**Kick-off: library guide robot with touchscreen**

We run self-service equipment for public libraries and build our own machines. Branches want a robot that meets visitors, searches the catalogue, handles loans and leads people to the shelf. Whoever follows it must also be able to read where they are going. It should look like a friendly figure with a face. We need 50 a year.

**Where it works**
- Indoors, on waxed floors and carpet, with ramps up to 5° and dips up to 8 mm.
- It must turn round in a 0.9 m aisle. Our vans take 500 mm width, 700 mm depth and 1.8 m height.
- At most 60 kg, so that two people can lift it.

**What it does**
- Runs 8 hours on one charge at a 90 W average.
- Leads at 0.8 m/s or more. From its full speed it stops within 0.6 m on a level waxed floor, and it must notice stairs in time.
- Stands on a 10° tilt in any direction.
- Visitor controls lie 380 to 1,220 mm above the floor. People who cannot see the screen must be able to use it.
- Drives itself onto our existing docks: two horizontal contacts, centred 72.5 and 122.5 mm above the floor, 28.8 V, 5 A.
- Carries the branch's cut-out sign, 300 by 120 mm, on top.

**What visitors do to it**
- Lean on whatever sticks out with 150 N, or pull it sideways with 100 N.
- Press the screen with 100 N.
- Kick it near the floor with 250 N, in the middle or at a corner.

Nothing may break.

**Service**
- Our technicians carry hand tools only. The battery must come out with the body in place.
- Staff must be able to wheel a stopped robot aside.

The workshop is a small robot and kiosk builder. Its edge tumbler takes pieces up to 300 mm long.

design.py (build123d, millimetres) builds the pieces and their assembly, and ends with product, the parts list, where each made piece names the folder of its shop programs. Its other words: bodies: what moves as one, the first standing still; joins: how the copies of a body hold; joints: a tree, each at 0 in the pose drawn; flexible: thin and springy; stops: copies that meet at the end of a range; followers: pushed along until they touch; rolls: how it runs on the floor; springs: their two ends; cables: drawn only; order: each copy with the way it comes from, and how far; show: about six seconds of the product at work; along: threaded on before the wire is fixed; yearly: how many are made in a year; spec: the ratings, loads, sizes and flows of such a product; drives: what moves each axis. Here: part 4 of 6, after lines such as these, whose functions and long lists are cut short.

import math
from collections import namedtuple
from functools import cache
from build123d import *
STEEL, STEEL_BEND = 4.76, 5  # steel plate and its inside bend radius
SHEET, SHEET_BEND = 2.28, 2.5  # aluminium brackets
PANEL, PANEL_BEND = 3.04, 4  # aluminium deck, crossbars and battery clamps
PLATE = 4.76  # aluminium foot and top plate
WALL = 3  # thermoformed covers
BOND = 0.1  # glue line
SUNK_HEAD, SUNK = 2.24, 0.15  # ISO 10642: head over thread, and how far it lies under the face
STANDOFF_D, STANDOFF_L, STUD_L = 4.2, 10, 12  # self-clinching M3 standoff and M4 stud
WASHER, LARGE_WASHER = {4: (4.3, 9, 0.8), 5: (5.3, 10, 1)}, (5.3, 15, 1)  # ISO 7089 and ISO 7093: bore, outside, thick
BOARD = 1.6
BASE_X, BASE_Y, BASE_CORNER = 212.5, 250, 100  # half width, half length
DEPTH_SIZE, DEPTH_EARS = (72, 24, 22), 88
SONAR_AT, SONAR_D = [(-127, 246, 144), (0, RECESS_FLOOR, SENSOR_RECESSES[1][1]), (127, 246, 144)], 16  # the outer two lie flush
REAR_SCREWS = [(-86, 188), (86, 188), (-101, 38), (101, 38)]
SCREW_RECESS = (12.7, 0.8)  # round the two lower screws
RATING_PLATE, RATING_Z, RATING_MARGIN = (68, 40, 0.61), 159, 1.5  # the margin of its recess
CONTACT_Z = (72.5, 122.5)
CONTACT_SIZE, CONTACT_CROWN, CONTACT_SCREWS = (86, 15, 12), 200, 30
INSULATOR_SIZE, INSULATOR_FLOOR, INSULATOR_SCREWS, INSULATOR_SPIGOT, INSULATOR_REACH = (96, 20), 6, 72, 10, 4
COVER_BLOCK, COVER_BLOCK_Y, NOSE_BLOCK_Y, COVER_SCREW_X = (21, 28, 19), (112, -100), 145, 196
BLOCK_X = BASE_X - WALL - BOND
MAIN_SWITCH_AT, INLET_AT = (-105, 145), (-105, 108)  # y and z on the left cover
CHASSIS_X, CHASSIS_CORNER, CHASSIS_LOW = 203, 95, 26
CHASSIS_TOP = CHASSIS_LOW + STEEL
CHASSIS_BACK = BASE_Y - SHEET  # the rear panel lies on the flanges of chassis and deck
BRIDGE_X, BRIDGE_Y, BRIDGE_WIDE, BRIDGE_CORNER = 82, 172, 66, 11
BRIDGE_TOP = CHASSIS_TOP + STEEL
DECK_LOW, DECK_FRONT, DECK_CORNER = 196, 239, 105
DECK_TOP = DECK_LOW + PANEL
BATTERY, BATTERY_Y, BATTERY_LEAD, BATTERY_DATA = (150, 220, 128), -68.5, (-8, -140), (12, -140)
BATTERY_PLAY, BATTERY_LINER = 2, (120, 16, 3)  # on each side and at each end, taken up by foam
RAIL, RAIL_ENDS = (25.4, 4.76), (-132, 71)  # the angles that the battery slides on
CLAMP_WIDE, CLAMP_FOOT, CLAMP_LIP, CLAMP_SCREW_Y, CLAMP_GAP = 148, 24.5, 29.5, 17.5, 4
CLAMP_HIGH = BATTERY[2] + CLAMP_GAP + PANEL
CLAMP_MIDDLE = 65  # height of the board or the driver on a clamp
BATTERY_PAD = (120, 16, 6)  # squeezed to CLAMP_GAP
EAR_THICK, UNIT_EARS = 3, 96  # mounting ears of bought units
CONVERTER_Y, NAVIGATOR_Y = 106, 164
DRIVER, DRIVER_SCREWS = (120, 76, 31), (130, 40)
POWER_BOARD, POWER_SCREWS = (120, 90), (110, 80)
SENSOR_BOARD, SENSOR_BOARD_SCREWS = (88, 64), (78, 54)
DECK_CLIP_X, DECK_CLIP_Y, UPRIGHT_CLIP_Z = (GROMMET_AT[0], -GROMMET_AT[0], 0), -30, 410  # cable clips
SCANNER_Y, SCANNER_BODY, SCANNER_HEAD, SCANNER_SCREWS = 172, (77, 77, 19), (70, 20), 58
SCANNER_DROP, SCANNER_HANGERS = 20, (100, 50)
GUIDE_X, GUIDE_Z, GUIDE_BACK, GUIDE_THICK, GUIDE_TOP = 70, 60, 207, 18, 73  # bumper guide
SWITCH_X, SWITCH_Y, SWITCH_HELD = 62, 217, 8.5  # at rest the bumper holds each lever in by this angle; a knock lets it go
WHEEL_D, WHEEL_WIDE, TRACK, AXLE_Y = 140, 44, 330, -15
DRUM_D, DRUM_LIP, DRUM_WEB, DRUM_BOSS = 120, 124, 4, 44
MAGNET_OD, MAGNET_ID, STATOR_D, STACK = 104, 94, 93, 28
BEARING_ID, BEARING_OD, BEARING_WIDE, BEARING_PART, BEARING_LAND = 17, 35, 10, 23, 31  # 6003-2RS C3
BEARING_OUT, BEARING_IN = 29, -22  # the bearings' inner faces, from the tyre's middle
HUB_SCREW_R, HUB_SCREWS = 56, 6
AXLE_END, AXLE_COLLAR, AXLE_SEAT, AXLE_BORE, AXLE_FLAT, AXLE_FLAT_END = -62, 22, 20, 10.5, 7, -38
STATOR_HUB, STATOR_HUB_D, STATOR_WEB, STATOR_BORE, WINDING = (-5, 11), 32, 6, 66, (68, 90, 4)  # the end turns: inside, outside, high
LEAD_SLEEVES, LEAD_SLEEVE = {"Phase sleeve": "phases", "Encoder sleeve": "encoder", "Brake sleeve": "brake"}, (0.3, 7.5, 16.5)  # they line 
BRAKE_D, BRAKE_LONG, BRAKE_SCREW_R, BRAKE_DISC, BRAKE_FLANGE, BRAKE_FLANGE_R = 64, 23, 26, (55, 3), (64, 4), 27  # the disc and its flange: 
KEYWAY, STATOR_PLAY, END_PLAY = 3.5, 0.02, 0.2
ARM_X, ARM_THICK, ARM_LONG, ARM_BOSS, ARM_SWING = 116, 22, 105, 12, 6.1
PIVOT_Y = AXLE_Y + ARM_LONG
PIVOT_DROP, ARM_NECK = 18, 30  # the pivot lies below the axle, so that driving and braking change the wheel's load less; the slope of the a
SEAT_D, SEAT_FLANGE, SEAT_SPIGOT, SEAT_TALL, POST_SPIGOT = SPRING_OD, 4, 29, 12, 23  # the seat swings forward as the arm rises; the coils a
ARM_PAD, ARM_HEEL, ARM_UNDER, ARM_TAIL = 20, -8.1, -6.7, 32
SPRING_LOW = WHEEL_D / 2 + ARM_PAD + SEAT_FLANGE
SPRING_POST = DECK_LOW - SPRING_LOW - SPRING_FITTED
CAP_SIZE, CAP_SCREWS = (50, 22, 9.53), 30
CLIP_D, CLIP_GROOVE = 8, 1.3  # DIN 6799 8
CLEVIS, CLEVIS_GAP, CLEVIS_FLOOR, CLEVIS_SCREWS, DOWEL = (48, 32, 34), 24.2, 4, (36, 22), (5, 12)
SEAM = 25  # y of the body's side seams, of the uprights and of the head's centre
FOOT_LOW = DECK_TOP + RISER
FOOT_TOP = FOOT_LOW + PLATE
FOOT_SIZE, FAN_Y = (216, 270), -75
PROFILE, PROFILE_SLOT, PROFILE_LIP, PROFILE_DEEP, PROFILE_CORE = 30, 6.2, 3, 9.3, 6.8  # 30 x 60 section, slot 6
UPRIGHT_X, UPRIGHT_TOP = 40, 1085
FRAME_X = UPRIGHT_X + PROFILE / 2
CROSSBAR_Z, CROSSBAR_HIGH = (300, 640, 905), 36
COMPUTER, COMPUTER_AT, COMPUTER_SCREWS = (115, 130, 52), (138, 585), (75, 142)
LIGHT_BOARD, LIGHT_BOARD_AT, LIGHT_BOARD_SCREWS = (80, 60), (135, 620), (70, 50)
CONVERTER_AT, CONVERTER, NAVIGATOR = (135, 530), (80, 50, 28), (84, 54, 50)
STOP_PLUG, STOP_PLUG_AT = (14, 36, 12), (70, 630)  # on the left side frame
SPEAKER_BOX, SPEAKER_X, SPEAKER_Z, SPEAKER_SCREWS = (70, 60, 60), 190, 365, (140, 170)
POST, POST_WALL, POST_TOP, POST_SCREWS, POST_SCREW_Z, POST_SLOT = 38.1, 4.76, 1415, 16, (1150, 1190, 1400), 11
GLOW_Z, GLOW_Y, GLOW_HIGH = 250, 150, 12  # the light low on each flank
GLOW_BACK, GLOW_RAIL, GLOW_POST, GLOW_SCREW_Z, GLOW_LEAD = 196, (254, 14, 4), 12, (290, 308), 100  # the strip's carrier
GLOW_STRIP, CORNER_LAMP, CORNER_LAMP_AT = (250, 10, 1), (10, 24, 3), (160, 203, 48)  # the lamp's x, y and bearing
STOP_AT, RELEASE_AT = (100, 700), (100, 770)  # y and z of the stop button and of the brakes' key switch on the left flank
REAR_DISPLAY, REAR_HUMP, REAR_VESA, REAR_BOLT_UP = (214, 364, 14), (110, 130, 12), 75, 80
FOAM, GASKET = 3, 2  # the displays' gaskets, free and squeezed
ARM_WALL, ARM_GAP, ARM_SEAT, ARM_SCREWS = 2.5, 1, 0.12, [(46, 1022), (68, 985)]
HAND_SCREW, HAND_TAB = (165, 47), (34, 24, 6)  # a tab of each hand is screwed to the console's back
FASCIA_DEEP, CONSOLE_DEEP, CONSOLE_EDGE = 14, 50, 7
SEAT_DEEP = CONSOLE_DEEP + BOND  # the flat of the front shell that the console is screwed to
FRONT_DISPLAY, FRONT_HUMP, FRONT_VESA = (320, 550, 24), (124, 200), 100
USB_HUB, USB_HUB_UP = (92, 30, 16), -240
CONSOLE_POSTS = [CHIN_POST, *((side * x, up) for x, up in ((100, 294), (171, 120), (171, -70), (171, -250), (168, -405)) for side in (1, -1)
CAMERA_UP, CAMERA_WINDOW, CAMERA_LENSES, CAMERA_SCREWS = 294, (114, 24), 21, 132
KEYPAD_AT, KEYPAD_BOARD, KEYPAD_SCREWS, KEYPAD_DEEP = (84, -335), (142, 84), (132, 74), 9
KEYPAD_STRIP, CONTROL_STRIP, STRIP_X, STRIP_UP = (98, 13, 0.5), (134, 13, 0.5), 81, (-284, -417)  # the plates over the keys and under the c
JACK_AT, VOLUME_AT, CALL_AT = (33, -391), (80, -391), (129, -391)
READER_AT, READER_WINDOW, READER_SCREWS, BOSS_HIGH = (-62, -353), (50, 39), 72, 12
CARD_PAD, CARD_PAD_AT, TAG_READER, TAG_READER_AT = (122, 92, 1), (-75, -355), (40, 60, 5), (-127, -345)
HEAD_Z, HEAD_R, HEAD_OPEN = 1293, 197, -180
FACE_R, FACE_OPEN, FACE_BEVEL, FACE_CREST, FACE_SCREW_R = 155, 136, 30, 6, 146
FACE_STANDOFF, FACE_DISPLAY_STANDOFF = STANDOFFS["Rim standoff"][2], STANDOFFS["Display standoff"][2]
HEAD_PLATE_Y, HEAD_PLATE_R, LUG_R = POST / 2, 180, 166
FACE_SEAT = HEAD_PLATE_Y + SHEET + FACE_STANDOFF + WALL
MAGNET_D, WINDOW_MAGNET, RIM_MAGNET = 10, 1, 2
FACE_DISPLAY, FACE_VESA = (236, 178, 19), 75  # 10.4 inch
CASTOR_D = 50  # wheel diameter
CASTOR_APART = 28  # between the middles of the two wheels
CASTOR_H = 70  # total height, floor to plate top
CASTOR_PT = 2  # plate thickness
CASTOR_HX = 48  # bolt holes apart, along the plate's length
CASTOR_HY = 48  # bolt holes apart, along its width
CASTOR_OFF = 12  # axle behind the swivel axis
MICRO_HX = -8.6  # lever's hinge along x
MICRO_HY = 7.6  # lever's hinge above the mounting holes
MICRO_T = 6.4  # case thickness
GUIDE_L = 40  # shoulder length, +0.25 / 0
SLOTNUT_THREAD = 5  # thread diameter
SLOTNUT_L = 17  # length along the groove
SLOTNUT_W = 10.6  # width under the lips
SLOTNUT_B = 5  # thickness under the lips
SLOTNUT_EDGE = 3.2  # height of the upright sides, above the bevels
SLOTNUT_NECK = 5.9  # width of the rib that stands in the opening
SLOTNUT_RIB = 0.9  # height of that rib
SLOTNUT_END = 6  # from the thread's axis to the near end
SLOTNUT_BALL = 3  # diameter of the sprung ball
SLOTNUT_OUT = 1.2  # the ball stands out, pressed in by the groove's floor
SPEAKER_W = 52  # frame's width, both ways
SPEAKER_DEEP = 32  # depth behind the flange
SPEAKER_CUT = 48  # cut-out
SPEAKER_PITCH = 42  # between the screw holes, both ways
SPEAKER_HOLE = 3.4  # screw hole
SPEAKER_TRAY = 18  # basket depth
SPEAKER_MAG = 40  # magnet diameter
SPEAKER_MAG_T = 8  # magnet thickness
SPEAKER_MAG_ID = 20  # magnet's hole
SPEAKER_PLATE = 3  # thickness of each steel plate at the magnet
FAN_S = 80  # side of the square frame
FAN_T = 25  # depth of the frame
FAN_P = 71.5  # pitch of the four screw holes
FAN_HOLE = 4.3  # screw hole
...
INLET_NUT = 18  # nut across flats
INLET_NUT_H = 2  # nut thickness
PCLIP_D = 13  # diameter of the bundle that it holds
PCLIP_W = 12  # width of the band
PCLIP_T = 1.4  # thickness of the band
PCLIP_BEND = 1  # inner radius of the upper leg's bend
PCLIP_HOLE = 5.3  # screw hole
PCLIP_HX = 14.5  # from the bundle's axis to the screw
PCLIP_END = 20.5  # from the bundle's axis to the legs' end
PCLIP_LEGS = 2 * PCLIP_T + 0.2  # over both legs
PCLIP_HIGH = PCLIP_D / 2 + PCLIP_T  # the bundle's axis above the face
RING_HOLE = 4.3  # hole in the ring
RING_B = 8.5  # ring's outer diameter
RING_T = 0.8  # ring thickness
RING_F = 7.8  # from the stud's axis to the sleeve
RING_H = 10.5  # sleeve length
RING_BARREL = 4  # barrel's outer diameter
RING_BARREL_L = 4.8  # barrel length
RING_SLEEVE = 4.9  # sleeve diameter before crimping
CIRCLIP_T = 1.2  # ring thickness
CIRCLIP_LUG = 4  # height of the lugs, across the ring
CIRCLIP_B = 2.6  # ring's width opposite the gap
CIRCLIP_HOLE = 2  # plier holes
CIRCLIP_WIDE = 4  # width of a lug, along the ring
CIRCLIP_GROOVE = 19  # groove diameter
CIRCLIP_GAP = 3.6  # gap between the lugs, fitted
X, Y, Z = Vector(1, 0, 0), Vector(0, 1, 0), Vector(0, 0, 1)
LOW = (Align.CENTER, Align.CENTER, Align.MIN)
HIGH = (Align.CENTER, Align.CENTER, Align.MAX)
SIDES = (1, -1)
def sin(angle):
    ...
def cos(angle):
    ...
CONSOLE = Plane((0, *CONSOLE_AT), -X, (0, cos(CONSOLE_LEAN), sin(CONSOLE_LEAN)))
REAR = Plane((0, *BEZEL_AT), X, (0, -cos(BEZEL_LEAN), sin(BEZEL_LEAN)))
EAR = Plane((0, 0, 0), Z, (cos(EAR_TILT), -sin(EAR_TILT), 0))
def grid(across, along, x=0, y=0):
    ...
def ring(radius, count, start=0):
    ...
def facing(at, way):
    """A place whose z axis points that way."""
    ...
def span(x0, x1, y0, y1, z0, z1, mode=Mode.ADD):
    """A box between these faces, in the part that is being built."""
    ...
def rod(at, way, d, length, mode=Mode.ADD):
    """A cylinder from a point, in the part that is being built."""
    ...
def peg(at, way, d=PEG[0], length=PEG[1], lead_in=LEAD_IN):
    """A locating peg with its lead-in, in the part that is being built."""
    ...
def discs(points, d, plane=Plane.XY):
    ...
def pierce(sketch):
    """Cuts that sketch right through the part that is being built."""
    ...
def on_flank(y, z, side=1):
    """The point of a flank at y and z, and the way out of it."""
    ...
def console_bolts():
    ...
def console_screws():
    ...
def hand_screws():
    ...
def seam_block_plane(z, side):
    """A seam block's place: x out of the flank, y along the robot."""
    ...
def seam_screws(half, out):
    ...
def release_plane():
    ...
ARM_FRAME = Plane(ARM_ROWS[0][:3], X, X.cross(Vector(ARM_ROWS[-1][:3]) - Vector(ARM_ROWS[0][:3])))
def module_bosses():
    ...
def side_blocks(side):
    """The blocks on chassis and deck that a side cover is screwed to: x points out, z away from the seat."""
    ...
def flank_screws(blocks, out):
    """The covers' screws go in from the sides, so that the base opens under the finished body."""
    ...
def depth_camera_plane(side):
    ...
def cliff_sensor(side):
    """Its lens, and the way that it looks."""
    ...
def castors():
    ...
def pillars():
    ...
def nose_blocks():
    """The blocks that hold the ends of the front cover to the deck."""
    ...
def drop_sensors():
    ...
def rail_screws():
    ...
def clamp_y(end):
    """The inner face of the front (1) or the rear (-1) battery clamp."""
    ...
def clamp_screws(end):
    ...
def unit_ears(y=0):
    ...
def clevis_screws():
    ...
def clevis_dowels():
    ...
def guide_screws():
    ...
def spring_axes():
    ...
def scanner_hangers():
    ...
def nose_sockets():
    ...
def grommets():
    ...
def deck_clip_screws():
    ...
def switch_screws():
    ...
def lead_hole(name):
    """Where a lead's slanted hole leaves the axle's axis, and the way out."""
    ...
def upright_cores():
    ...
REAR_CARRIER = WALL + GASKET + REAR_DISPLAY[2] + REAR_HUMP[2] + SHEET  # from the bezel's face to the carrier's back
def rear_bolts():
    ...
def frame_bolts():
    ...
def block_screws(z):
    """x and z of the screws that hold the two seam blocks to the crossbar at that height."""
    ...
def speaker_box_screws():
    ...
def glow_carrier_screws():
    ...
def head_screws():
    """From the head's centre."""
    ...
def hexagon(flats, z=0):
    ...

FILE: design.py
@cache
def make_slot_nut():
    low = SLOTNUT_W / 2 - (SLOTNUT_B - SLOTNUT_EDGE)  # half the width of the underside, between 45 degree bevels
    with BuildPart() as nut:
        with BuildSketch(Plane.YZ.offset(-SLOTNUT_END)):
            with BuildLine():
                Polyline((-SLOTNUT_W / 2, 0), (-SLOTNUT_W / 2, -SLOTNUT_EDGE), (-low, -SLOTNUT_B), (low, -SLOTNUT_B), (SLOTNUT_W / 2, -SLOTNUT_EDGE), (SLOTNUT_W / 2, 0),
                         (SLOTNUT_NECK / 2, 0), (SLOTNUT_NECK / 2, SLOTNUT_RIB), (-SLOTNUT_NECK / 2, SLOTNUT_RIB), (-SLOTNUT_NECK / 2, 0), close=True)
            make_face()
        extrude(amount=SLOTNUT_L)
        with Locations((SLOTNUT_L - SLOTNUT_END - SLOTNUT_BALL / 2 - 0.6, 0, SLOTNUT_BALL / 2 - SLOTNUT_B - SLOTNUT_OUT)):
            Sphere(SLOTNUT_BALL / 2)  # the sprung ball, which presses on the groove's floor
        Cylinder(SLOTNUT_THREAD / 2, 4 * SLOTNUT_B, mode=Mode.SUBTRACT)
    return nut.part


@cache
def make_speaker_frame():
    a, b = SPEAKER_CUT / 2 - 1.5, min(SPEAKER_MAG / 2 + 3, SPEAKER_CUT / 2 - 2)
    with BuildPart() as frame:
        with BuildSketch(Plane.XZ):  # 0.8 mm sheet, pressed to a bowl
            with BuildLine():
                Polyline((0, -SPEAKER_TRAY), (b, -SPEAKER_TRAY), (a + 0.9, 0), (a + 0.9, 0.8), (a, 0.8), (b - 0.9, -SPEAKER_TRAY + 0.8), (0, -SPEAKER_TRAY + 0.8), close=True)
            make_face()
        revolve(axis=Axis.Z)
        with PolarLocations((a + b) / 2, 4):
            with Locations((0, 0, -SPEAKER_TRAY * 0.48)):
                Box(12, SPEAKER_CUT * 0.42, SPEAKER_TRAY * 0.5, mode=Mode.SUBTRACT)  # windows behind the cone
        with BuildSketch():
            with BuildSketch(mode=Mode.PRIVATE) as rounds:
                Circle(SPEAKER_W / 2)
                with GridLocations(SPEAKER_PITCH, SPEAKER_PITCH, 2, 2):
                    Circle(SPEAKER_HOLE)
            make_hull(rounds.sketch.edges())
            Circle(a, mode=Mode.SUBTRACT)
            with GridLocations(SPEAKER_PITCH, SPEAKER_PITCH, 2, 2):
                Circle(SPEAKER_HOLE / 2, mode=Mode.SUBTRACT)
        extrude(amount=0.8)
        with Locations((0, 0, -SPEAKER_TRAY), (0, 0, -SPEAKER_TRAY - SPEAKER_PLATE - SPEAKER_MAG_T)):
            Cylinder(SPEAKER_MAG / 2 - 1, SPEAKER_PLATE, align=HIGH)
        with Locations((0, 0, -SPEAKER_TRAY)):
            Cylinder(SPEAKER_MAG_ID / 2 - 2, SPEAKER_DEEP - SPEAKER_TRAY, align=HIGH)  # the pole
    return frame.part


@cache
def make_speaker_magnet():
    with BuildPart() as magnet:
        with Locations((0, 0, -SPEAKER_TRAY - SPEAKER_PLATE)):
            Cylinder(SPEAKER_MAG / 2, SPEAKER_MAG_T, align=HIGH)
            Cylinder(SPEAKER_MAG_ID / 2, SPEAKER_MAG_T, align=HIGH, mode=Mode.SUBTRACT)
        chamfer(magnet.edges().filter_by(GeomType.CIRCLE), 0.5)
    return magnet.part


@cache
def make_speaker_cone():
    a, c, low, roll = SPEAKER_CUT / 2 - 1.5, SPEAKER_MAG_ID / 2 - 1.4, -SPEAKER_TRAY + 2.5, 0.08 * SPEAKER_W
    with BuildPart() as cone:
        with BuildSketch(Plane.XZ):  # edge, half-round roll, cone and dust cap: one curve drawn twice, 0.4 mm apart
            with BuildLine():
                for z in (0.8, 1.2):
                    Line((a + 1.5, z), (a - 0.5, z))
                    ThreePointArc((a - 0.5, z), (a - 0.5 - roll / 2, z + 0.35 * roll), (a - 0.5 - roll, z))
                    Line((a - 0.5 - roll, z), (c, low + z))
                    ThreePointArc((c, low + z), (c / 2, low + z + 0.26 * c), (0, low + z + 0.35 * c))
                Line((a + 1.5, 0.8), (a + 1.5, 1.2))
                Line((0, low + 0.35 * c + 0.8), (0, low + 0.35 * c + 1.2))
            make_face()
        revolve(axis=Axis.Z)
        with BuildSketch(Plane.XY.offset(0.8)):  # the card ring that holds the edge down
            Circle(SPEAKER_W / 2 - 0.5)
            Circle(a + 0.5, mode=Mode.SUBTRACT)
            with GridLocations(SPEAKER_PITCH, SPEAKER_PITCH, 2, 2):
                Circle(SPEAKER_HOLE, mode=Mode.SUBTRACT)
        extrude(amount=1.2)
    return cone.part


@cache
def make_speaker_terminals():
    inner = SPEAKER_MAG / 2 - 0.9
    long = min(SPEAKER_CUT / 2 - 0.8, SPEAKER_MAG / 2 + 8) - inner  # so that the tags pass the cut-out
    with BuildPart() as terminals:
        with Locations((0, -inner, -SPEAKER_TRAY)):
            Box(10, 2.8, 1, align=(Align.CENTER, Align.MAX, Align.MAX))  # fibre board under the bowl's floor
        with Locations((-3, -inner, -SPEAKER_TRAY - 1), (3, -inner, -SPEAKER_TRAY - 1)):
            Box(2.4, long, 0.5, align=(Align.CENTER, Align.MAX, Align.MAX))
    return terminals.part


def make_fan_frame():
    with BuildPart() as frame:
        with BuildSketch(Plane.XY, Plane.XY.offset(FAN_T - FAN_FL)):
            RectangleRounded(FAN_S, FAN_S, (FAN_S - FAN_P) * 0.42)
        extrude(amount=FAN_FL)
        with Locations((0, 0, FAN_T / 2)):
            Cylinder(FAN_S / 2 - 0.2, FAN_T)
            Cylinder(FAN_BORE / 2, FAN_T, mode=Mode.SUBTRACT)
        with Locations((0, 0, FAN_ARM / 2)):
            Cylinder(FAN_HUB / 2, FAN_ARM)  # motor's base, with the circuit board inside
        reach = (FAN_BORE + 1 - FAN_HUB) / 2 + 1
        for k in range(FAN_ARMS):
            with Locations(Location((0, 0, 0), (0, 0, 360 / FAN_ARMS * k - 90)) * Location((FAN_HUB / 2 - 1 + reach / 2, 0, FAN_ARM / 2))):
                Box(reach, 2 * FAN_WIRE + 1.4, FAN_ARM)
        with Locations(*[(x, y, FAN_T / 2) for x in (-FAN_P / 2, FAN_P / 2) for y in (-FAN_P / 2, FAN_P / 2)]):
            Cylinder(FAN_HOLE / 2, FAN_T, mode=Mode.SUBTRACT)
        with Locations((0, -FAN_HUB / 2 + 1 - FAN_S / 2, FAN_WIRE / 2)):
            Box(2 * FAN_WIRE + 0.1, FAN_S, FAN_WIRE + 0.1, mode=Mode.SUBTRACT)  # the leads' channel, out through the flange
    return frame.part


def make_fan_rotor():
    low, high = FAN_ARM + 0.4, FAN_T - 0.5
    tall, tip = high - low - 0.8, FAN_BORE / 2 - 0.012 * FAN_S - 0.1
    with BuildPart() as blade:
        for r, lean in ((FAN_HUB / 2 - 0.6, 48), (tip + 2, 28)):
            c, s = math.cos(math.radians(lean)), math.sin(math.radians(lean))
            half = tall / s / 2 * 0.94
            with BuildSketch(Plane((r, 0, (low + high) / 2), (0, c, s), (1, 0, 0))):
                with BuildLine():
                    ThreePointArc((-half, 0), (0, half * 0.14 + 0.5 + FAN_S / 150), (half, 0))
                    ThreePointArc((half, 0), (0, half * 0.14), (-half, 0))
                make_face()
        loft()
        with Locations((0, 0, (low + high) / 2)):
            Cylinder(tip, high - low, mode=Mode.INTERSECT)
    with BuildPart() as rotor:
        with Locations((0, 0, (low + high) / 2)):
            Cylinder(FAN_HUB / 2, high - low)
        fillet(rotor.edges().group_by(Axis.Z)[-1], FAN_HUB * 0.04)
        for k in range(FAN_BLADES):
            add(blade.part.rotate(Axis.Z, 360 / FAN_BLADES * k))
    return rotor.part


def make_fan_leads():
    start, end = -FAN_HUB / 2 + 0.9, -FAN_S / 2 - 12  # the first 12 mm of about 300
    with BuildPart() as leads:
        with Locations(*[Location((x, (start + end) / 2, FAN_WIRE / 2), (90, 0, 0)) for x in (-FAN_WIRE / 2, FAN_WIRE / 2)]):
            Cylinder(FAN_WIRE / 2 - 0.02, start - end)
    return leads.part


def make_stop_body():
    with BuildPart() as body:
        Cylinder(STOP_COLLAR / 2, STOP_COLLAR_H, align=LOW)
        fillet(body.edges().group_by(Axis.Z)[-1], 1.2)
        Cylinder(STOP_D / 2, STOP_MAX_PANEL + STOP_NUT_H + 2, rotation=(180, 0, 0), align=LOW)
        with Locations((0, 0, STOP_COLLAR_H)):
            Cylinder(0.41 * STOP_D + 0.15, 2 * STOP_TRAVEL + 2, mode=Mode.SUBTRACT)  # the head's stem slides here
    return body.part


def make_stop_head():
    with BuildPart() as head:
        with Locations((0, 0, STOP_RISE - STOP_HEAD_H / 2)):
            Cylinder(STOP_HEAD / 2, STOP_HEAD_H)
        fillet(head.edges().group_by(Axis.Z)[-1], 0.5 * STOP_HEAD_H)
        fillet(head.edges().group_by(Axis.Z)[0], 1.5)
        with Locations((0, 0, STOP_COLLAR_H - 0.8)):
            Cylinder(0.41 * STOP_D, STOP_RISE - STOP_COLLAR_H - 2, align=LOW)
        with BuildSketch(Plane.XY.offset(STOP_RISE)):  # arrows that show the way to turn
            for a in (0, 120, 240):
                SlotArc(CenterArc((0, 0), 0.19 * STOP_HEAD, a, 60), 0.035 * STOP_HEAD)
                with Locations(Location((0.19 * STOP_HEAD * math.cos(math.radians(a)), 0.19 * STOP_HEAD * math.sin(math.radians(a)), 0), (0, 0, a + 30))):
                    RegularPolygon(0.07 * STOP_HEAD, 3)
        extrude(amount=-0.7, mode=Mode.SUBTRACT)
    return head.part


def make_stop_nut():
    with BuildPart() as nut:
        with Locations((0, 0, -STOP_PANEL - STOP_NUT_H / 2)):
            Cylinder(STOP_NUT / 2, STOP_NUT_H)
            with PolarLocations(STOP_NUT / 2, 12):
                Cylinder(0.05 * STOP_NUT, STOP_NUT_H, mode=Mode.SUBTRACT)
            Cylinder(STOP_D / 2, STOP_NUT_H, mode=Mode.SUBTRACT)
    return nut.part


def make_stop_contacts():
    top = -STOP_MAX_PANEL - STOP_NUT_H - 2
    with BuildPart() as contacts:
        with Locations((0, 0, top - 3)):
            Box(STOP_COLLAR, STOP_COLLAR, 6)  # coupling on the body's end
        fillet(contacts.edges().filter_by(Axis.Z), 2)
        with Locations((0, 0, (top - 6 - STOP_DEEP) / 2)):
            with GridLocations(STOP_BLOCK_W, 0, STOP_BLOCKS, 1):
                Box(STOP_BLOCK_W - 0.3, STOP_BLOCK_L, STOP_DEEP + top - 6)
        with Locations((0, 0, -STOP_DEEP - STOP_TERM_L / 2)):
            with GridLocations(STOP_BLOCK_W, STOP_BLOCK_L - 1.6 * STOP_TERM_W, STOP_BLOCKS, 2):
                Box(STOP_TERM_W, STOP_TERM_T, STOP_TERM_L)
    return contacts.part


def make_lock_head():
    with BuildPart() as head:
        Cylinder(LOCK_BEZEL / 2, LOCK_RIM, align=LOW)
        chamfer(head.edges().group_by(Axis.Z)[-1], 1.5)
        Cylinder(LOCK_BARREL / 2, LOCK_BARREL_L, align=HIGH)
        rod(Y * LOCK_LUG, -Z, 3, 0.8 * LOCK_PANEL)  # lug that sits in the hole's notch
        rod(Z * 2, Z, LOCK_FACE + 0.3, LOCK_RIM, Mode.SUBTRACT)  # pocket for the turning part
        rod(Z * -2, -Z, 16, LOCK_BARREL_L, Mode.SUBTRACT)
    return head.part


def make_lock_cylinder():
    """Its key is withdrawn."""
    with BuildPart() as cylinder:
        peg(Z * 2, Z, LOCK_FACE, LOCK_RIM - 0.5)
        span(-1, 1, -4, 4, 4, 2 * LOCK_RIM, Mode.SUBTRACT)  # keyhole
    return cylinder.part


def make_lock_nut():
    with BuildPart() as nut:
        with Locations((0, 0, -LOCK_PANEL - LOCK_NUT_H / 2)):
            Cylinder(14.3, LOCK_NUT_H)
            Cylinder(LOCK_BARREL / 2, LOCK_NUT_H, mode=Mode.SUBTRACT)
            with PolarLocations(14.6, 12):
                Cylinder(1.2, LOCK_NUT_H, mode=Mode.SUBTRACT)  # grips for the ring spanner
    return nut.part


def make_lock_contacts():
    with BuildPart() as contacts:
        with Locations((0, 0, -LOCK_BARREL_L)):
            Box(30, 34, 8)  # carrier, clamped on the barrel
        rod(Z * -LOCK_BARREL_L, Z, LOCK_BARREL + 0.1, 4, Mode.SUBTRACT)
        with Locations((0, 0, -LOCK_DEPTH)), GridLocations(LOCK_TERMINALS[0], 0, 2, 1):
            Box(9.8, 40, LOCK_DEPTH - LOCK_BARREL_L - 4, align=LOW)
        extrude(discs(grid(*LOCK_TERMINALS), 6.6, Plane.XY.offset(-LOCK_DEPTH)), 2, mode=Mode.SUBTRACT)  # down to the terminal screws
    return contacts.part


def make_button_body():
    with BuildPart() as body:
        with Locations((0, 0, CALL_HEAD_H / 2)):
            Cylinder(CALL_HEAD / 2, CALL_HEAD_H)
        chamfer(body.edges().sort_by(Axis.Z)[-1], 0.8)
        with Locations((0, 0, -CALL_THREAD_L / 2)):
            Cylinder(CALL_BARREL / 2, CALL_THREAD_L)
        with Locations((0, 0, -CALL_DEPTH / 2)):
            Cylinder(CALL_BARREL / 2 - 1, CALL_DEPTH)  # plastic switch block
        with Locations(*[(x, y, -CALL_DEPTH - CALL_TAB_L / 2) for x, y in CALL_TABS]):
            Box(0.5, 2.8, CALL_TAB_L)
        with Locations(*[Location((x, y, -CALL_DEPTH - CALL_TAB_L + 2), (0, 90, 0)) for x, y in CALL_TABS]):
            Cylinder(0.6, 1, mode=Mode.SUBTRACT)
        with Locations((0, 0, CALL_HEAD_H - 2.6 - CALL_TRAVEL)):
            Cylinder(CALL_BUTTON / 2 + 0.1, 9, align=LOW, mode=Mode.SUBTRACT)
    return body.part


def make_button_cap():
    with BuildPart() as button:
        with Locations((0, 0, CALL_HEAD_H - 2.5)):
            Cylinder(CALL_BUTTON / 2, 2.5 + CALL_RAISE, align=LOW)
        fillet(button.edges().sort_by(Axis.Z)[-1], 0.25)
    return button.part


def make_button_nut():
    with BuildPart() as nut:
        with BuildSketch(Plane.XY.offset(-CALL_PANEL)):
            RegularPolygon(CALL_NUT / 2, 6, major_radius=False)
            Circle(CALL_BARREL / 2 + 0.04, mode=Mode.SUBTRACT)
        extrude(amount=-3)
    return nut.part


def make_pot_body():
    with BuildPart() as body:
        with Locations((0, 0, -POT_DEPTH / 2)):
            Cylinder(POT_D / 2, POT_DEPTH)
        fillet(body.edges().sort_by(Axis.Z)[0], 0.8)
        with Locations((0, -POT_REACH / 2 + 2.5, -2.6)):  # the track's board, with the lugs riveted on
            Box(3 * POT_LUG - 1, POT_REACH - 5, 1.4)
        with Locations(*[(x, -POT_REACH / 2, -3.55) for x in (-POT_LUG, 0, POT_LUG)]):
            Box(2.2, POT_REACH, 0.5)
        with Locations(*[(x, 1 - POT_REACH, -3.55) for x in (-POT_LUG, 0, POT_LUG)]):
            Cylinder(0.6, 1, mode=Mode.SUBTRACT)
        with Locations((0, 0, POT_BUSH_L / 2)):
            Cylinder(POT_BUSH / 2, POT_BUSH_L)
        chamfer(body.edges().sort_by(Axis.Z)[-1], 0.3)
        with Locations((POT_TAB_Y, 0, 0.5)):
            Box(0.9, 2.4, 2)  # bent from the front plate
        with Locations((0, 0, -1.5)):
            Cylinder(POT_SHAFT / 2 + 0.06, POT_BUSH_L + 2, align=LOW, mode=Mode.SUBTRACT)
    return body.part


def make_pot_shaft():
    with BuildPart() as shaft:
        with Locations((0, 0, POT_LEN / 2 - 0.7)):
            Cylinder(POT_SHAFT / 2, POT_LEN + 1.4)
        chamfer(shaft.edges().sort_by(Axis.Z)[-1], 0.5)
        for thick, length in POT_FLATS:
            with Locations((0, thick - POT_SHAFT / 2 + 5, POT_LEN - length / 2)):
                Box(10, 10, length, mode=Mode.SUBTRACT)
    return shaft.part


def make_pot_nut():
    with BuildPart() as nut:
        with BuildSketch(Plane.XY.offset(POT_PANEL)):
            Circle(POT_NUT / 2 + 0.8)  # washer
        extrude(amount=0.5)
        with BuildSketch(Plane.XY.offset(POT_PANEL + 0.5)):
            RegularPolygon(POT_NUT / 2, 6, major_radius=False)
        extrude(amount=2)
        with Locations((0, 0, POT_PANEL)):
            Cylinder(POT_BUSH / 2 + 0.03, 10, mode=Mode.SUBTRACT)
    return nut.part


def make_knob():
    with BuildPart() as knob:
        Cylinder(KNOB_D / 2, 3, align=LOW)
        with BuildSketch(Plane.XY.offset(3)):
            Circle(KNOB_D / 2)
            with PolarLocations(KNOB_D / 2 + 0.25, KNOB_FLUTES, 180 / KNOB_FLUTES):
                Circle(0.055 * KNOB_D + 0.1, mode=Mode.SUBTRACT)
        extrude(amount=KNOB_H - 4)
        with Locations((0, 0, KNOB_H - 1)):
            Cone(KNOB_D / 2, KNOB_D / 2 - 0.8, 1, align=LOW)
        Cylinder(KNOB_NUT / 2, KNOB_NUT_H, align=LOW, mode=Mode.SUBTRACT)
        if KNOB_NUT > 11:  # larger knobs are hollow round the hub
            with BuildSketch():
                Circle(KNOB_NUT / 2)
                Circle(4.75, mode=Mode.SUBTRACT)
            extrude(amount=KNOB_H - 2.5, mode=Mode.SUBTRACT)
        with BuildSketch():
            Circle(KNOB_SHAFT / 2)
            with Locations((0, KNOB_FLAT)):
                Rectangle(KNOB_SHAFT, KNOB_SHAFT, mode=Mode.SUBTRACT)  # the shaft's flat
        extrude(amount=KNOB_DEPTH, mode=Mode.SUBTRACT)
    return knob.part


def make_jack_body():
    wide, thick, long = JACK_TAG
    with BuildPart() as body:
        with Locations((0, JACK_OFF, -JACK_DEEP / 2)):
            Box(JACK_WIDE, JACK_HIGH, JACK_DEEP)
        chamfer(body.edges().filter_by(Axis.Z), 0.06 * JACK_WIDE)
        Cylinder(JACK_NECK / 2, JACK_LEN, align=LOW)
        chamfer(body.edges().group_by(Axis.Z)[-1], 0.4)
        rod(Z * JACK_LEN, -Z, JACK_BORE, JACK_REACH, Mode.SUBTRACT)
        with Locations(*((x, y, -JACK_DEEP - long / 2) for x, y in JACK_TAGS)):
            Box(wide, thick, long)
    return body.part


def make_jack_nut():
    with BuildPart() as nut:
        with BuildSketch(Plane.XY.offset(JACK_PANEL)):
            RegularPolygon(JACK_NUT / 2, 6, major_radius=False, rotation=30)
            Circle(JACK_NECK / 2 + 0.02, mode=Mode.SUBTRACT)
        extrude(amount=JACK_NUT_T)
    return nut.part


def make_inlet_shell():
    with BuildPart() as shell:
        rod(Z * -INLET_BACK, Z, INLET_THREAD, INLET_BACK + INLET_FRONT)
        Cylinder(INLET_FLANGE / 2, INLET_FT, align=HIGH)
        chamfer(shell.faces().sort_by(Axis.Z)[-1].edges(), 0.4)
        Cylinder(INLET_INSIDE / 2, 3 * INLET_L, mode=Mode.SUBTRACT)
        with Locations((0, INLET_INSIDE / 2, 0)):  # the slot for the plug's key
            Box(2.2, 1.2, INLET_FRONT + 1, align=LOW, mode=Mode.SUBTRACT)
    return shell.part


def make_inlet_insert():
    with BuildPart() as insert:
        rod(Z * -INLET_BACK, Z, INLET_INSIDE, INLET_BACK + 1)
        pierce(discs(ring(INLET_PC / 2, 3), INLET_PIN))
    return insert.part


def make_inlet_pins():
    with BuildPart() as pins:
        cups = Plane.XY.offset(-INLET_BACK - INLET_CUP)
        extrude(discs(ring(INLET_PC / 2, 3), INLET_PIN, cups), INLET_L - 2)
        chamfer(pins.faces().group_by(Axis.Z)[-1].edges(), 0.2 * INLET_PIN)
        extrude(discs(ring(INLET_PC / 2, 3), 0.64 * INLET_PIN, cups), INLET_CUP - 0.5, mode=Mode.SUBTRACT)  # hollow ends for the solder
    return pins.part


def make_inlet_nut():
    with BuildPart() as nut:
        extrude(hexagon(INLET_NUT, WALL), INLET_NUT_H)
        pierce(discs([(0, 0)], INLET_THREAD + 0.08))
    return nut.part


@cache
def make_cable_clip():
    r, b = PCLIP_D / 2 + PCLIP_T / 2, PCLIP_BEND + PCLIP_T / 2  # to the middle of the band: the loop, the upper leg's bend
    upper = PCLIP_LEGS - PCLIP_T / 2
    fall = math.degrees(math.asin((PCLIP_HIGH - upper - b) / (r + b)))
    knee = (r + b) * cos(fall)
    with BuildPart() as band:
        with BuildLine(Plane.XZ) as path:
            Line((PCLIP_END, PCLIP_T / 2), (0, PCLIP_T / 2))
            CenterArc((0, PCLIP_HIGH), r, -90, -270 - fall)
            CenterArc((knee, upper + b), b, 180 - fall, 90 + fall)
            Line((knee, upper), (PCLIP_END, upper))
        with BuildSketch(Plane((PCLIP_END, 0, PCLIP_T / 2), Y, -X)):
            Rectangle(PCLIP_W, PCLIP_T)
        sweep(path=path.line)
        with Locations((PCLIP_HX, 0)):
            Cylinder(PCLIP_HOLE / 2, 10, mode=Mode.SUBTRACT)
        fillet(band.edges().filter_by(Axis.Z).group_by(Axis.X)[-1], 0.4 * PCLIP_W)  # the legs' rounded ends
    return band.part


@cache
def make_ring_terminal():
    with BuildPart() as terminal:
        with BuildSketch():
            Circle(RING_B / 2)
            with Locations((RING_F / 2 - 0.1, 0)):
                Rectangle(RING_F - 0.2, 0.85 * RING_BARREL)  # the neck, which runs into the barrel
            Circle(RING_HOLE / 2, mode=Mode.SUBTRACT)
        extrude(amount=RING_T)
        with BuildSketch(Plane.YZ.offset(RING_F - 0.8)):
            with Locations((0, RING_BARREL / 2)):
                Circle(RING_BARREL / 2)
                Circle(RING_BARREL / 2 - RING_T, mode=Mode.SUBTRACT)
        extrude(amount=RING_BARREL_L)
    return terminal.part


@cache
def make_terminal_sleeve():
    with BuildPart() as insulation:
        rod((RING_F, 0, RING_BARREL / 2), X, RING_SLEEVE, RING_H)
        rod((RING_F, 0, RING_BARREL / 2), X, RING_BARREL + 0.06, RING_H, Mode.SUBTRACT)
    return insulation.part


@cache
def make_circlip():
    inner = CIRCLIP_GROOVE / 2  # it sits on the groove's floor
    across = CIRCLIP_GAP / 2 + CIRCLIP_WIDE / 2  # from the middle to a plier hole
    with BuildPart() as clip:
        with BuildSketch() as flat:
            with Locations((0, 0.2 * CIRCLIP_B)):
                Circle(inner + 0.8 * CIRCLIP_B)  # off centre: the ring thins towards its lugs
            with Locations((-across, -0.6 * inner), (across, -0.6 * inner)):
                Rectangle(CIRCLIP_WIDE, inner + CIRCLIP_LUG, align=(Align.CENTER, Align.MAX))
            Circle(inner + CIRCLIP_LUG, mode=Mode.INTERSECT)
            Circle(inner, mode=Mode.SUBTRACT)
            Rectangle(CIRCLIP_GAP, inner + 2 * CIRCLIP_LUG, align=(Align.CENTER, Align.MAX), mode=Mode.SUBTRACT)
            fillet(flat.vertices(), 0.15 * CIRCLIP_B)
            down = math.sqrt((inner + CIRCLIP_LUG - CIRCLIP_HOLE) ** 2 - across**2)
            with Locations((-across, -down), (across, -down)):
                Circle(CIRCLIP_HOLE / 2, mode=Mode.SUBTRACT)  # for the pliers
        extrude(amount=CIRCLIP_T)
    return clip.part


# Where the copies lie. Of a pair, the first is on the right (+x)

OVER = Rot(180, 0, 0)


def upon(place, points, z=0, turn=Location()):
    """Places at these points of another place's xy plane."""
    return [place * Pos(x, y, z) * turn for x, y in points]


def level(points, z, turn=Location()):
    return upon(Location(), points, z, turn)


def within(places, *offsets):
    return [place * offset for place in places for offset in offsets]


def pair(place):
    """A place on the right, and the same turned half round the upright axis through y = its own."""
    return [place, Pos(-2 * place.position.X, 0, 0) * Pos(place.position) * Rot(0, 0, 180) * Pos(-place.position) * place]


def ends(apart, y=0):
    return [(side * apart / 2, y) for side in SIDES]


AXLE_Z = WHEEL_D / 2
WHEELS = [Location(Plane((side * TRACK / 2, AXLE_Y, AXLE_Z), Z, X * side)) for side in SIDES]
SWING_ARMS = [Location(Plane((side * ARM_X - ARM_THICK / 2, PIVOT_Y, AXLE_Z), Y, X)) for side in SIDES]
PIVOTS = within(SWING_ARMS, Pos(0, -PIVOT_DROP, 0))
PIVOT_PINS = [Location(Plane((side * (ARM_X + CLEVIS[0] / 2), PIVOT_Y, AXLE_Z - PIVOT_DROP), Z, X * side)) for side in SIDES]
AXLE_CAPS = level(ends(2 * ARM_X, AXLE_Y), AXLE_Z - AXLE_FLAT, Rot(180, 0, 90))
BASE_UNITS = [Pos(0, CONVERTER_Y, CHASSIS_TOP), Pos(0, NAVIGATOR_Y, BRIDGE_TOP)]
CLAMPS = [Location(Plane((0, clamp_y(end), BRIDGE_TOP), -X * end, Y * end)) for end in SIDES]
DRIVER_PLACE = CLAMPS[0] * Pos(0, CLAMP_MIDDLE, PANEL)
POWER_PLACE = CLAMPS[1] * Pos(0, CLAMP_MIDDLE, STANDOFF_L) * Rot(0, 0, 180)
RAILS = pair(Pos(BATTERY[0] / 2 + BATTERY_PLAY, sum(RAIL_ENDS) / 2, CHASSIS_TOP + RAIL[1]))
DECK_CLIPS = [Location(Plane((x, DECK_CLIP_Y, DECK_LOW), X * math.copysign(1, x), -Z)) for x in DECK_CLIP_X]
UPRIGHT_CLIPS = [Location(Plane((side * (UPRIGHT_X - PCLIP_HX), SEAM - PROFILE, UPRIGHT_CLIP_Z), X * side, -Y)) for side in SIDES]
CASTORS = level(castors(), CASTOR_H, Rot(0, 0, 90))
CASTOR_WHEELS = within(CASTORS, *(facing((-CASTOR_OFF, side * CASTOR_APART / 2, CASTOR_D / 2 - CASTOR_H), Y * side) for side in SIDES))
CASTOR_BOLTS = [at for castor in CASTORS for at in upon(castor, grid(CASTOR_HX, CASTOR_HY))]
SCANNER_Z = DECK_LOW - SCANNER_DROP
SENSOR_PLACE = Pos(0, SCANNER_Y, SCANNER_Z - STANDOFF_L) * OVER
GUIDE_PINS = [facing((side * GUIDE_X, GUIDE_BACK + GUIDE_L, GUIDE_Z), -Y) for side in SIDES]
SWITCHES = [Pos(SWITCH_X, SWITCH_Y, GUIDE_TOP) * Rot(0, 0, 180), Pos(-SWITCH_X, SWITCH_Y, GUIDE_TOP + MICRO_T) * OVER]  # both levers face the rear and point inward
BLOCKS = side_blocks(1) + side_blocks(-1) + nose_blocks()
BLOCK_HOLES = within(BLOCKS, Pos(COVER_SCREW_X - BLOCK_X, 0, 0) * OVER)
BACK = Location(Plane((0, -CHASSIS_BACK, 0), X, -Y))
INSULATORS = upon(BACK, [(0, z) for z in CONTACT_Z], SHEET)
CONTACT_STUDS = [at for insulator in INSULATORS for at in upon(insulator, ends(CONTACT_SCREWS), -INSULATOR_REACH, OVER * Rot(0, 0, -90))]
MAIN_SWITCH, INLET = (Location(Plane((WALL - BASE_X - out, *at), Y, -X)) for at, out in ((MAIN_SWITCH_AT, CALL_PANEL), (INLET_AT, 0)))
DEPTH_CAMERAS = [Location(depth_camera_plane(side)) for side in SIDES]
FRAMES = [Location(Plane((side * FRAME_X, 0, 0), Y, X)) for side in SIDES]
FRAME_HOLES = [Location(Plane((side * FRAME_X, y, z), Z, X * side)) for side in SIDES for y, z in frame_bolts()]
CROSSBARS = Location(Plane((0, SEAM - PROFILE, 0), X, -Y))
CROSSBAR_HOLES = upon(CROSSBARS, [at for z in CROSSBAR_Z for at in ends(2 * UPRIGHT_X, z)], 0, Rot(0, 0, 90))
SPEAKERS = [Location(Plane((side * SPEAKER_X, SEAM, SPEAKER_Z), Y * side, X * side)) for side in SIDES]
FAN = Pos(0, FAN_Y, FOOT_TOP + FAN_T) * OVER
COMPUTER_PLACE = FRAMES[0] * Pos(*COMPUTER_AT, SHEET)
CONVERTER_PLACE = FRAMES[1] * Pos(*CONVERTER_AT, -SHEET) * OVER
LIGHT_STANDOFFS = upon(FRAMES[1] * Pos(*LIGHT_BOARD_AT) * OVER, grid(*LIGHT_BOARD_SCREWS))
POWER_STANDOFFS = upon(POWER_PLACE, grid(*POWER_SCREWS), -STANDOFF_L)
SENSOR_STANDOFFS = upon(SENSOR_PLACE, grid(*SENSOR_BOARD_SCREWS), -STANDOFF_L)
GLOW_CARRIERS = pair(Pos(GLOW_BACK, SEAM - PROFILE + GLOW_POST / 2, GLOW_Z))

BEZEL_FACE, FRONT = Location(REAR), Location(CONSOLE)
TRAY_FLOOR, BEHIND = WALL - CONSOLE_DEEP, -WALL - BOND
BOSSES = upon(FRONT, module_bosses(), BEHIND - BOSS_HIGH)
KEYPAD = FRONT * Pos(*KEYPAD_AT, BEHIND - KEYPAD_DEEP)
JACK, POT, CALL = FRONT * Pos(*JACK_AT, -WALL), FRONT * Pos(*VOLUME_AT, -WALL), FRONT * Pos(*CALL_AT, BOND)
STOP, RELEASE = facing(*on_flank(*STOP_AT, -1)), Location(release_plane())
ARM_HOLES = [facing(at, -normal) for side in SIDES for y, z in ARM_SCREWS for at, normal in [on_flank(y, z, side)]]
HEAD = Pos(0, SEAM, HEAD_Z)
PLATE_FRONT = HEAD * Location(Plane((0, HEAD_PLATE_Y + SHEET, 0), -X, Y))
LUGS = [HEAD * Rot(0, angle, 0) for angle in range(45, 360, 90)]
EARS = [HEAD * Rot(0, angle, 0) * Location(EAR) for angle in (0, 180)]
FACE_FRONT = PLATE_FRONT * Pos(0, 0, FACE_DISPLAY_STANDOFF + FACE_DISPLAY[2])

PLACES = {
    "Chassis": [Pos(0, 0, CHASSIS_LOW)],
    "Front bridge": [Pos(0, BRIDGE_Y, CHASSIS_TOP)],
    "Rear bridge": [Pos(0, -BRIDGE_Y, CHASSIS_TOP)],
    **dict.fromkeys(["Castor plate", "Castor fork"], CASTORS),
    "Castor wheel": CASTOR_WHEELS,
    "Castor screw": within(CASTOR_BOLTS, Pos(0, 0, -CASTOR_PT) * OVER),
    "Castor nut": within(CASTOR_BOLTS, Pos(0, 0, STEEL)),
    "Drop sensor": level(drop_sensors(), CHASSIS_TOP),
    "Converter 12 V": BASE_UNITS[:1],
    "Navigator": BASE_UNITS[1:],
    "Unit screw": [at for unit in BASE_UNITS for at in upon(unit, unit_ears(), EAR_THICK)],

    **dict.fromkeys(["Axle", "Stator", "Encoder reader", "Wheel drum", "Magnet ring", "Tyre", "Hub cover", "Encoder ring"], WHEELS),
    "Stator key": within(WHEELS, Location(Plane((KEYWAY - AXLE_SEAT / 2, 0, sum(STATOR_HUB) / 2), Z, -X))),
    "Stator circlip": within(WHEELS, Pos(0, 0, STATOR_HUB[1] + 0.05)),
    **{piece: within(WHEELS, facing(*lead_hole(name))) for piece, name in LEAD_SLEEVES.items()},
    **dict.fromkeys(["Brake", "Brake rotor"], WHEELS),
    "Brake screw": [at for wheel in WHEELS for at in upon(wheel, ring(BRAKE_SCREW_R, 4, 45), STATOR_HUB[0], OVER)],
    "Rotor screw": [at for wheel in WHEELS for at in upon(wheel, ring(BRAKE_FLANGE_R, 4), BEARING_OUT + DRUM_WEB)],
    "Winding": within(WHEELS, Pos(0, 0, STACK / 2), OVER * Pos(0, 0, STACK / 2)),
    **dict.fromkeys(["Bearing inner ring", "Bearing outer ring"], within(WHEELS, Pos(0, 0, BEARING_OUT), Pos(0, 0, BEARING_IN - BEARING_WIDE))),
    "Hub screw": [at for wheel in WHEELS for at in upon(wheel, ring(HUB_SCREW_R, HUB_SCREWS), BEARING_IN - DRUM_WEB, OVER)],
    "Swing arm": SWING_ARMS,
    "Arm bush": within(PIVOTS, Pos(0, 0, ARM_THICK), OVER),
    "Axle cap": AXLE_CAPS,
    "Cap screw": [at for cap in AXLE_CAPS for at in upon(cap, ends(CAP_SCREWS), CAP_SIZE[2])],
    "Clevis": [Location(Plane((side * ARM_X, PIVOT_Y + CLEVIS[1] / 2, CHASSIS_TOP), X, -Y)) for side in SIDES],
    "Clevis screw": level(clevis_screws(), CHASSIS_LOW, OVER),
    "Clevis dowel": level(clevis_dowels(), CHASSIS_LOW),
    "Pivot pin": PIVOT_PINS,
    "Pin clip": within(PIVOT_PINS, Pos(0, 0, -CLEVIS[0] - CLIP_GROOVE) * Rot(0, 0, 180)),
    "Spring seat": level(spring_axes(), SPRING_LOW - SEAT_FLANGE),
    "Seat screw": level(spring_axes(), SPRING_LOW - SEAT_FLANGE + SEAT_TALL - 5),
    "Wheel spring": level(spring_axes(), SPRING_LOW),
    "Spring post": level(spring_axes(), DECK_LOW, OVER),
    "Post screw": level(spring_axes(), DECK_TOP),
    "Droop buffer": level(spring_axes(), AXLE_Z + ARM_HEEL, OVER),
    "Bump buffer": level(spring_axes(), DECK_LOW - SPRING_POST - POST_SPIGOT, OVER),

    "Battery rail": RAILS,
    "Battery liner": within(RAILS, Location(Plane((0, 0, RAIL[0] - RAIL[1] - BATTERY_LINER[1] / 2 - 1), Y, -X))) + within(CLAMPS, Pos(0, CLAMP_MIDDLE, 0) * OVER),
    "Rail screw": level(rail_screws(), CHASSIS_TOP + RAIL[1] - SUNK),
    "Battery": [Pos(0, BATTERY_Y, BRIDGE_TOP)],
    "Battery clamp": CLAMPS,
    "Battery pad": within(CLAMPS, Pos(0, CLAMP_HIGH - PANEL, PANEL - CLAMP_LIP + BATTERY_PAD[1] / 2 + 1) * Rot(90, 0, 0)),
    "Front clamp screw": level(clamp_screws(1), BRIDGE_TOP + PANEL),
    "Rear clamp screw": level(clamp_screws(-1), BRIDGE_TOP + PANEL),
    "Motor driver": [DRIVER_PLACE],
    "Driver stud": upon(DRIVER_PLACE, grid(*DRIVER_SCREWS), -PANEL),
    "Driver nut": upon(DRIVER_PLACE, grid(*DRIVER_SCREWS), EAR_THICK),
    "Board standoff": POWER_STANDOFFS + LIGHT_STANDOFFS + SENSOR_STANDOFFS,
    "Power board": [POWER_PLACE],
    "Board screw": within(POWER_STANDOFFS + LIGHT_STANDOFFS + SENSOR_STANDOFFS, Pos(0, 0, STANDOFF_L + BOARD)),
    "Pillar": level(pillars(), CHASSIS_TOP),
    "Pillar screw": level(pillars(), CHASSIS_LOW, OVER),
    "Deck": [Pos(0, 0, DECK_LOW)],
    "Grommet": level(grommets(), DECK_TOP),
    "Deck nut": level(scanner_hangers(), DECK_TOP) + upon(BACK, REAR_SCREWS[:2], -PANEL, OVER),
    "Cable clip": DECK_CLIPS + UPRIGHT_CLIPS,
    "Deck clip nut": level(deck_clip_screws(), DECK_TOP),
    "Deck clip screw": within(DECK_CLIPS, Pos(PCLIP_HX, 0, PCLIP_LEGS)),
    "Riser": level(pillars(), DECK_TOP),
    "Scanner hanger": level(scanner_hangers(), DECK_LOW, OVER),
    "Scanner shelf": [Pos(0, SCANNER_Y, SCANNER_Z - SHEET)],
    "Hanger screw": level(scanner_hangers(), SCANNER_Z - SHEET, OVER),
    "Laser scanner": [Pos(0, SCANNER_Y, SCANNER_Z)],
    "Scanner screw": level(grid(SCANNER_SCREWS, SCANNER_SCREWS, 0, SCANNER_Y), SCANNER_Z - SHEET, OVER),
    "Sensor board": [SENSOR_PLACE],

    **dict.fromkeys(["Front cover", "Sensor fascia", "Right corner lens", "Left corner lens", "Bumper", "Bumper bar", "Bumper guide", "Right cover", "Left cover"], [Location()]),
    "Corner lamp": [Location(Plane((side * x, y, DECK_LOW - BOND), (side * cos(bearing), sin(bearing), 0), -Z)) for side in SIDES for x, y, bearing in [CORNER_LAMP_AT]],
    "Depth camera": DEPTH_CAMERAS,
    "Depth camera screw": [at for camera in DEPTH_CAMERAS for at in upon(camera, ends(DEPTH_EARS), -DEPTH_SIZE[2] / 2, OVER)],
    "Sonar": [facing(at, Y) for at in SONAR_AT],
    "Cliff sensor": [facing(*cliff_sensor(side)) for side in SIDES],
    "Nose socket": level(nose_sockets(), DECK_LOW),
    "Fascia insert": level(nose_sockets(), DECK_LOW),
    "Fascia screw": level(nose_sockets(), DECK_TOP),
    **dict.fromkeys(["Bar insert", "Shoulder screw", "Bumper spring"], GUIDE_PINS),
    "Guide insert": level(guide_screws(), CHASSIS_TOP, OVER),
    "Guide screw": level(guide_screws(), CHASSIS_LOW, OVER),
    **dict.fromkeys(["Bumper switch", "Switch terminals"], SWITCHES),
    "Switch lever": within(SWITCHES, Pos(MICRO_HX, MICRO_HY) * Rot(0, 0, -SWITCH_HELD) * Pos(-MICRO_HX, -MICRO_HY)),
    "Switch screw": level(switch_screws(), GUIDE_TOP + MICRO_T),
    "Cover block": BLOCKS,
    "Block insert": BLOCK_HOLES,
    "Cover screw": [hole * Pos(0, 0, thick) for hole, thick in zip(BLOCK_HOLES, [STEEL, PANEL] * 4 + [PANEL] * 2)],
    "Flank insert": flank_screws(BLOCKS, 0),
    "Flank screw": flank_screws(BLOCKS, WALL + BOND - SUNK),
    **dict.fromkeys(["Main switch", "Main switch button", "Main switch nut"], [MAIN_SWITCH]),
    **dict.fromkeys(["Charge socket", "Charge socket insert", "Charge socket pins", "Charge socket nut"], [INLET]),
    "Rear panel": [BACK],
    "Panel screw": upon(BACK, REAR_SCREWS[:2], SHEET) + upon(BACK, REAR_SCREWS[2:], SHEET - SCREW_RECESS[1]),
    "Rating plate": [BACK * Pos(0, RATING_Z, SHEET - SCREW_RECESS[1])],
    "Insulator": INSULATORS,
    "Insulator insert": [at for insulator in INSULATORS for at in upon(insulator, ends(INSULATOR_SCREWS), 0, OVER)],
    "Insulator screw": [at for insulator in INSULATORS for at in upon(insulator, ends(INSULATOR_SCREWS), -SHEET, OVER)],
    "Charging contact": within(INSULATORS, Pos(0, 0, INSULATOR_FLOOR)),
    "Contact spacer": within(CONTACT_STUDS, OVER),
    "Contact washer": CONTACT_STUDS[::2],
    **dict.fromkeys(["Ring terminal", "Terminal sleeve"], CONTACT_STUDS[1::2]),
    "Contact screw": within(CONTACT_STUDS, Pos(0, 0, RING_T)),

    "Foot plate": [Pos(0, 0, FOOT_LOW)],
    "Foot screw": level(pillars(), FOOT_TOP + SHEET),
    "Upright": level(ends(2 * UPRIGHT_X, SEAM), FOOT_TOP),
    "Upright screw": level(upright_cores(), FOOT_LOW, OVER) + level(upright_cores(), UPRIGHT_TOP + PLATE),
    "Slot nut": within(FRAME_HOLES + CROSSBAR_HOLES + within(UPRIGHT_CLIPS, Pos(PCLIP_HX, 0, 0) * Rot(0, 0, 90)), Pos(0, 0, -PROFILE_LIP)),
    "Upright clip screw": within(UPRIGHT_CLIPS, Pos(PCLIP_HX, 0, PCLIP_LEGS)),
    **dict.fromkeys(["Lower crossbar", "Middle crossbar", "Upper crossbar"], [CROSSBARS]),
    "Crossbar screw": within(CROSSBAR_HOLES, Pos(0, 0, PANEL)),
    "Right side frame": FRAMES[:1],
    "Left side frame": FRAMES[1:],
    "Frame screw": within(FRAME_HOLES, Pos(0, 0, SHEET)),
    "Seam block": [Location(seam_block_plane(z, side)) for z in CROSSBAR_Z for side in SIDES],
    "Seam insert": seam_screws(1, 0) + seam_screws(-1, 0),
    "Seam block screw": upon(CROSSBARS, [at for z in CROSSBAR_Z for at in block_screws(z)], PANEL),
    **dict.fromkeys(["Right speaker box", "Left speaker box"], [Location()]),
    "Speaker box screw": upon(CROSSBARS, speaker_box_screws(), PANEL),
    **dict.fromkeys(["Speaker frame", "Speaker magnet", "Speaker cone", "Speaker terminals"], SPEAKERS),
    "Speaker screw": [at for speaker in SPEAKERS for at in upon(speaker, grid(SPEAKER_PITCH, SPEAKER_PITCH), 0.8)],
    **dict.fromkeys(["Fan frame", "Fan rotor", "Fan leads"], [FAN]),
    "Fan spacer": upon(FAN, grid(FAN_P, FAN_P), FAN_FL),
    "Fan screw": upon(FAN, grid(FAN_P, FAN_P), 0, OVER),
    "Computer": [COMPUTER_PLACE],
    "Computer screw": upon(COMPUTER_PLACE, grid(*COMPUTER_SCREWS), EAR_THICK),
    "Computer nut": upon(COMPUTER_PLACE, grid(*COMPUTER_SCREWS), -SHEET, OVER),
    "Converter 5 V": [CONVERTER_PLACE],
    "Converter screw": upon(CONVERTER_PLACE, unit_ears(), EAR_THICK),
    "Converter nut": upon(CONVERTER_PLACE, unit_ears(), -SHEET, OVER),
    "Light board": [FRAMES[1] * Pos(*LIGHT_BOARD_AT, -STANDOFF_L) * OVER],
    "Top plate": [Pos(0, 0, UPRIGHT_TOP)],
    "Head post": [Pos(0, SEAM, UPRIGHT_TOP + PLATE)],
    "Post cap": [Pos(0, SEAM, POST_TOP)],

    **dict.fromkeys(["Rear display", "Rear glass", "Rear gasket"], [BEZEL_FACE * Pos(0, 0, -WALL - GASKET)]),
    "Rear carrier": [BEZEL_FACE * Pos(0, 0, -REAR_CARRIER)],
    "Rear clinch nut": upon(BEZEL_FACE, rear_bolts(), SHEET - REAR_CARRIER),
    "Rear VESA screw": upon(BEZEL_FACE, grid(REAR_VESA, REAR_VESA), -REAR_CARRIER, OVER),
    "Rear carrier screw": upon(BEZEL_FACE, rear_bolts(), -REAR_CARRIER - SHEET, OVER),
    **dict.fromkeys(["Rear shell", "Front shell", "Yoke", "Right glow lens", "Left glow lens", "Right rear glow lens", "Left rear glow lens"], [Location()]),
    "Shell screw": seam_screws(1, WALL + BOND - SUNK) + seam_screws(-1, WALL + BOND - SUNK),
    "Glow carrier": GLOW_CARRIERS,
    "Glow carrier screw": upon(CROSSBARS, glow_carrier_screws(), PANEL),
    "Glow strip": within(GLOW_CARRIERS, Location(Plane((BOND, 0, 0), Y, X))),
    "Stop plug": [FRAMES[1] * Pos(*STOP_PLUG_AT, -SHEET - BOND) * OVER],
    "Right speaker grille": [Location()],
    "Left speaker grille": [Location()],
    **dict.fromkeys(["Stop button body", "Stop button head", "Stop button nut", "Stop button contacts"], [STOP]),
    **dict.fromkeys(["Release switch", "Release switch lock", "Release switch nut", "Release switch contacts"], [RELEASE]),
    "Right arm": [Location(ARM_FRAME)],
    "Left arm": [Pos(-2 * ARM_FRAME.origin.X, 0, 0) * Location(ARM_FRAME)],
    "Arm insert": ARM_HOLES,
    "Arm washer": within(ARM_HOLES, Pos(0, 0, WALL + ARM_SEAT)),
    "Arm screw": within(ARM_HOLES, Pos(0, 0, WALL + ARM_SEAT + LARGE_WASHER[2])),
    "Hand washer": upon(FRONT, hand_screws(), -CONSOLE_DEEP - HAND_TAB[2], OVER),
    "Hand screw": upon(FRONT, hand_screws(), -CONSOLE_DEEP - HAND_TAB[2] - WASHER[5][2], OVER),

    **dict.fromkeys(["Console tray", "Fascia"], [FRONT]),
    **dict.fromkeys(["Touchscreen", "Touchscreen glass", "Front gasket"], [FRONT * Pos(0, 0, -WALL - GASKET)]),
    "Front carrier": [FRONT * Pos(0, 0, TRAY_FLOOR)],
    "USB hub": [FRONT * Pos(0, USB_HUB_UP, TRAY_FLOOR + BOND)],
    "Front clinch nut": upon(FRONT, console_bolts() + console_screws() + hand_screws(), TRAY_FLOOR + SHEET),
    "Front VESA screw": upon(FRONT, grid(FRONT_VESA, FRONT_VESA), TRAY_FLOOR, OVER),
    "Console washer": upon(FRONT, console_screws(), -SEAT_DEEP - WALL, OVER),
    "Console screw": upon(FRONT, console_screws(), -SEAT_DEEP - WALL - LARGE_WASHER[2], OVER),
    "Console bolt": upon(FRONT, console_bolts(), -SEAT_DEEP - WALL - SHEET, OVER),
    "Console post": upon(FRONT, CONSOLE_POSTS, TRAY_FLOOR),
    "Post insert": upon(FRONT, CONSOLE_POSTS, TRAY_FLOOR, OVER),
    "Tray screw": upon(FRONT, CONSOLE_POSTS, SUNK - CONSOLE_DEEP, OVER),
    "Camera window": [FRONT * Pos(0, CAMERA_UP, -WALL)],
    **dict.fromkeys(["Camera module", "Camera lamps"], [FRONT * Pos(0, CAMERA_UP)]),
    "Barcode reader": [FRONT * Pos(*READER_AT)],
    "Module boss": BOSSES,
    "Module screw": within(BOSSES, Pos(0, 0, -BOARD) * OVER),
    "Card pad": [FRONT * Pos(*CARD_PAD_AT, BOND)],
    "Keypad strip": [FRONT * Pos(STRIP_X, STRIP_UP[0], BOND)],
    "Control strip": [FRONT * Pos(STRIP_X, STRIP_UP[1], BOND)],
    "Tag reader": [FRONT * Pos(*TAG_READER_AT, BEHIND) * OVER],
    "Keypad frame": [KEYPAD],
    "Keymat": [FRONT * Pos(0, 0, BEHIND)],
    "Keypad board": [KEYPAD * Pos(0, 0, -BOARD)],
    "Keypad screw": upon(KEYPAD, grid(*KEYPAD_SCREWS), -BOARD, OVER),
    **dict.fromkeys(["Earphone socket", "Earphone socket nut"], [JACK]),
    **dict.fromkeys(["Volume pot", "Volume pot shaft", "Volume pot nut"], [POT]),
    "Volume knob": [POT * Pos(0, 0, POT_LEN + 0.5 - KNOB_DEPTH)],
    **dict.fromkeys(["Call switch", "Call button", "Call switch nut"], [CALL]),

    "Head plate": [PLATE_FRONT * OVER * Rot(0, 0, 180)],
    "Head plate washer": upon(PLATE_FRONT, head_screws()),
    "Head plate screw": upon(PLATE_FRONT, head_screws(), WASHER[4][2]),
    **dict.fromkeys(["Face display", "Face display glass"], [FACE_FRONT]),
    "Display standoff": upon(FACE_FRONT, grid(FACE_VESA, FACE_VESA), -FACE_DISPLAY[2], OVER),
    "Face VESA screw": upon(PLATE_FRONT, grid(FACE_VESA, FACE_VESA), -SHEET, OVER),
    "Head plate nut": upon(PLATE_FRONT, ring(FACE_SCREW_R, 4, 45), -SHEET, OVER),
    "Rim standoff": upon(PLATE_FRONT, ring(FACE_SCREW_R, 4, 45)),
    "Rim screw": upon(PLATE_FRONT, ring(FACE_SCREW_R, 4, 45), FACE_STANDOFF + WALL - SUNK),
    **dict.fromkeys(["Head dome", "Face rim", "Light bar"], [HEAD]),
    "Face window": [HEAD * facing(Y * (FACE_SEAT + BOND), Y)],
    "Window magnet": upon(PLATE_FRONT, ring(FACE_SCREW_R, 4), FACE_STANDOFF + WALL - WINDOW_MAGNET),
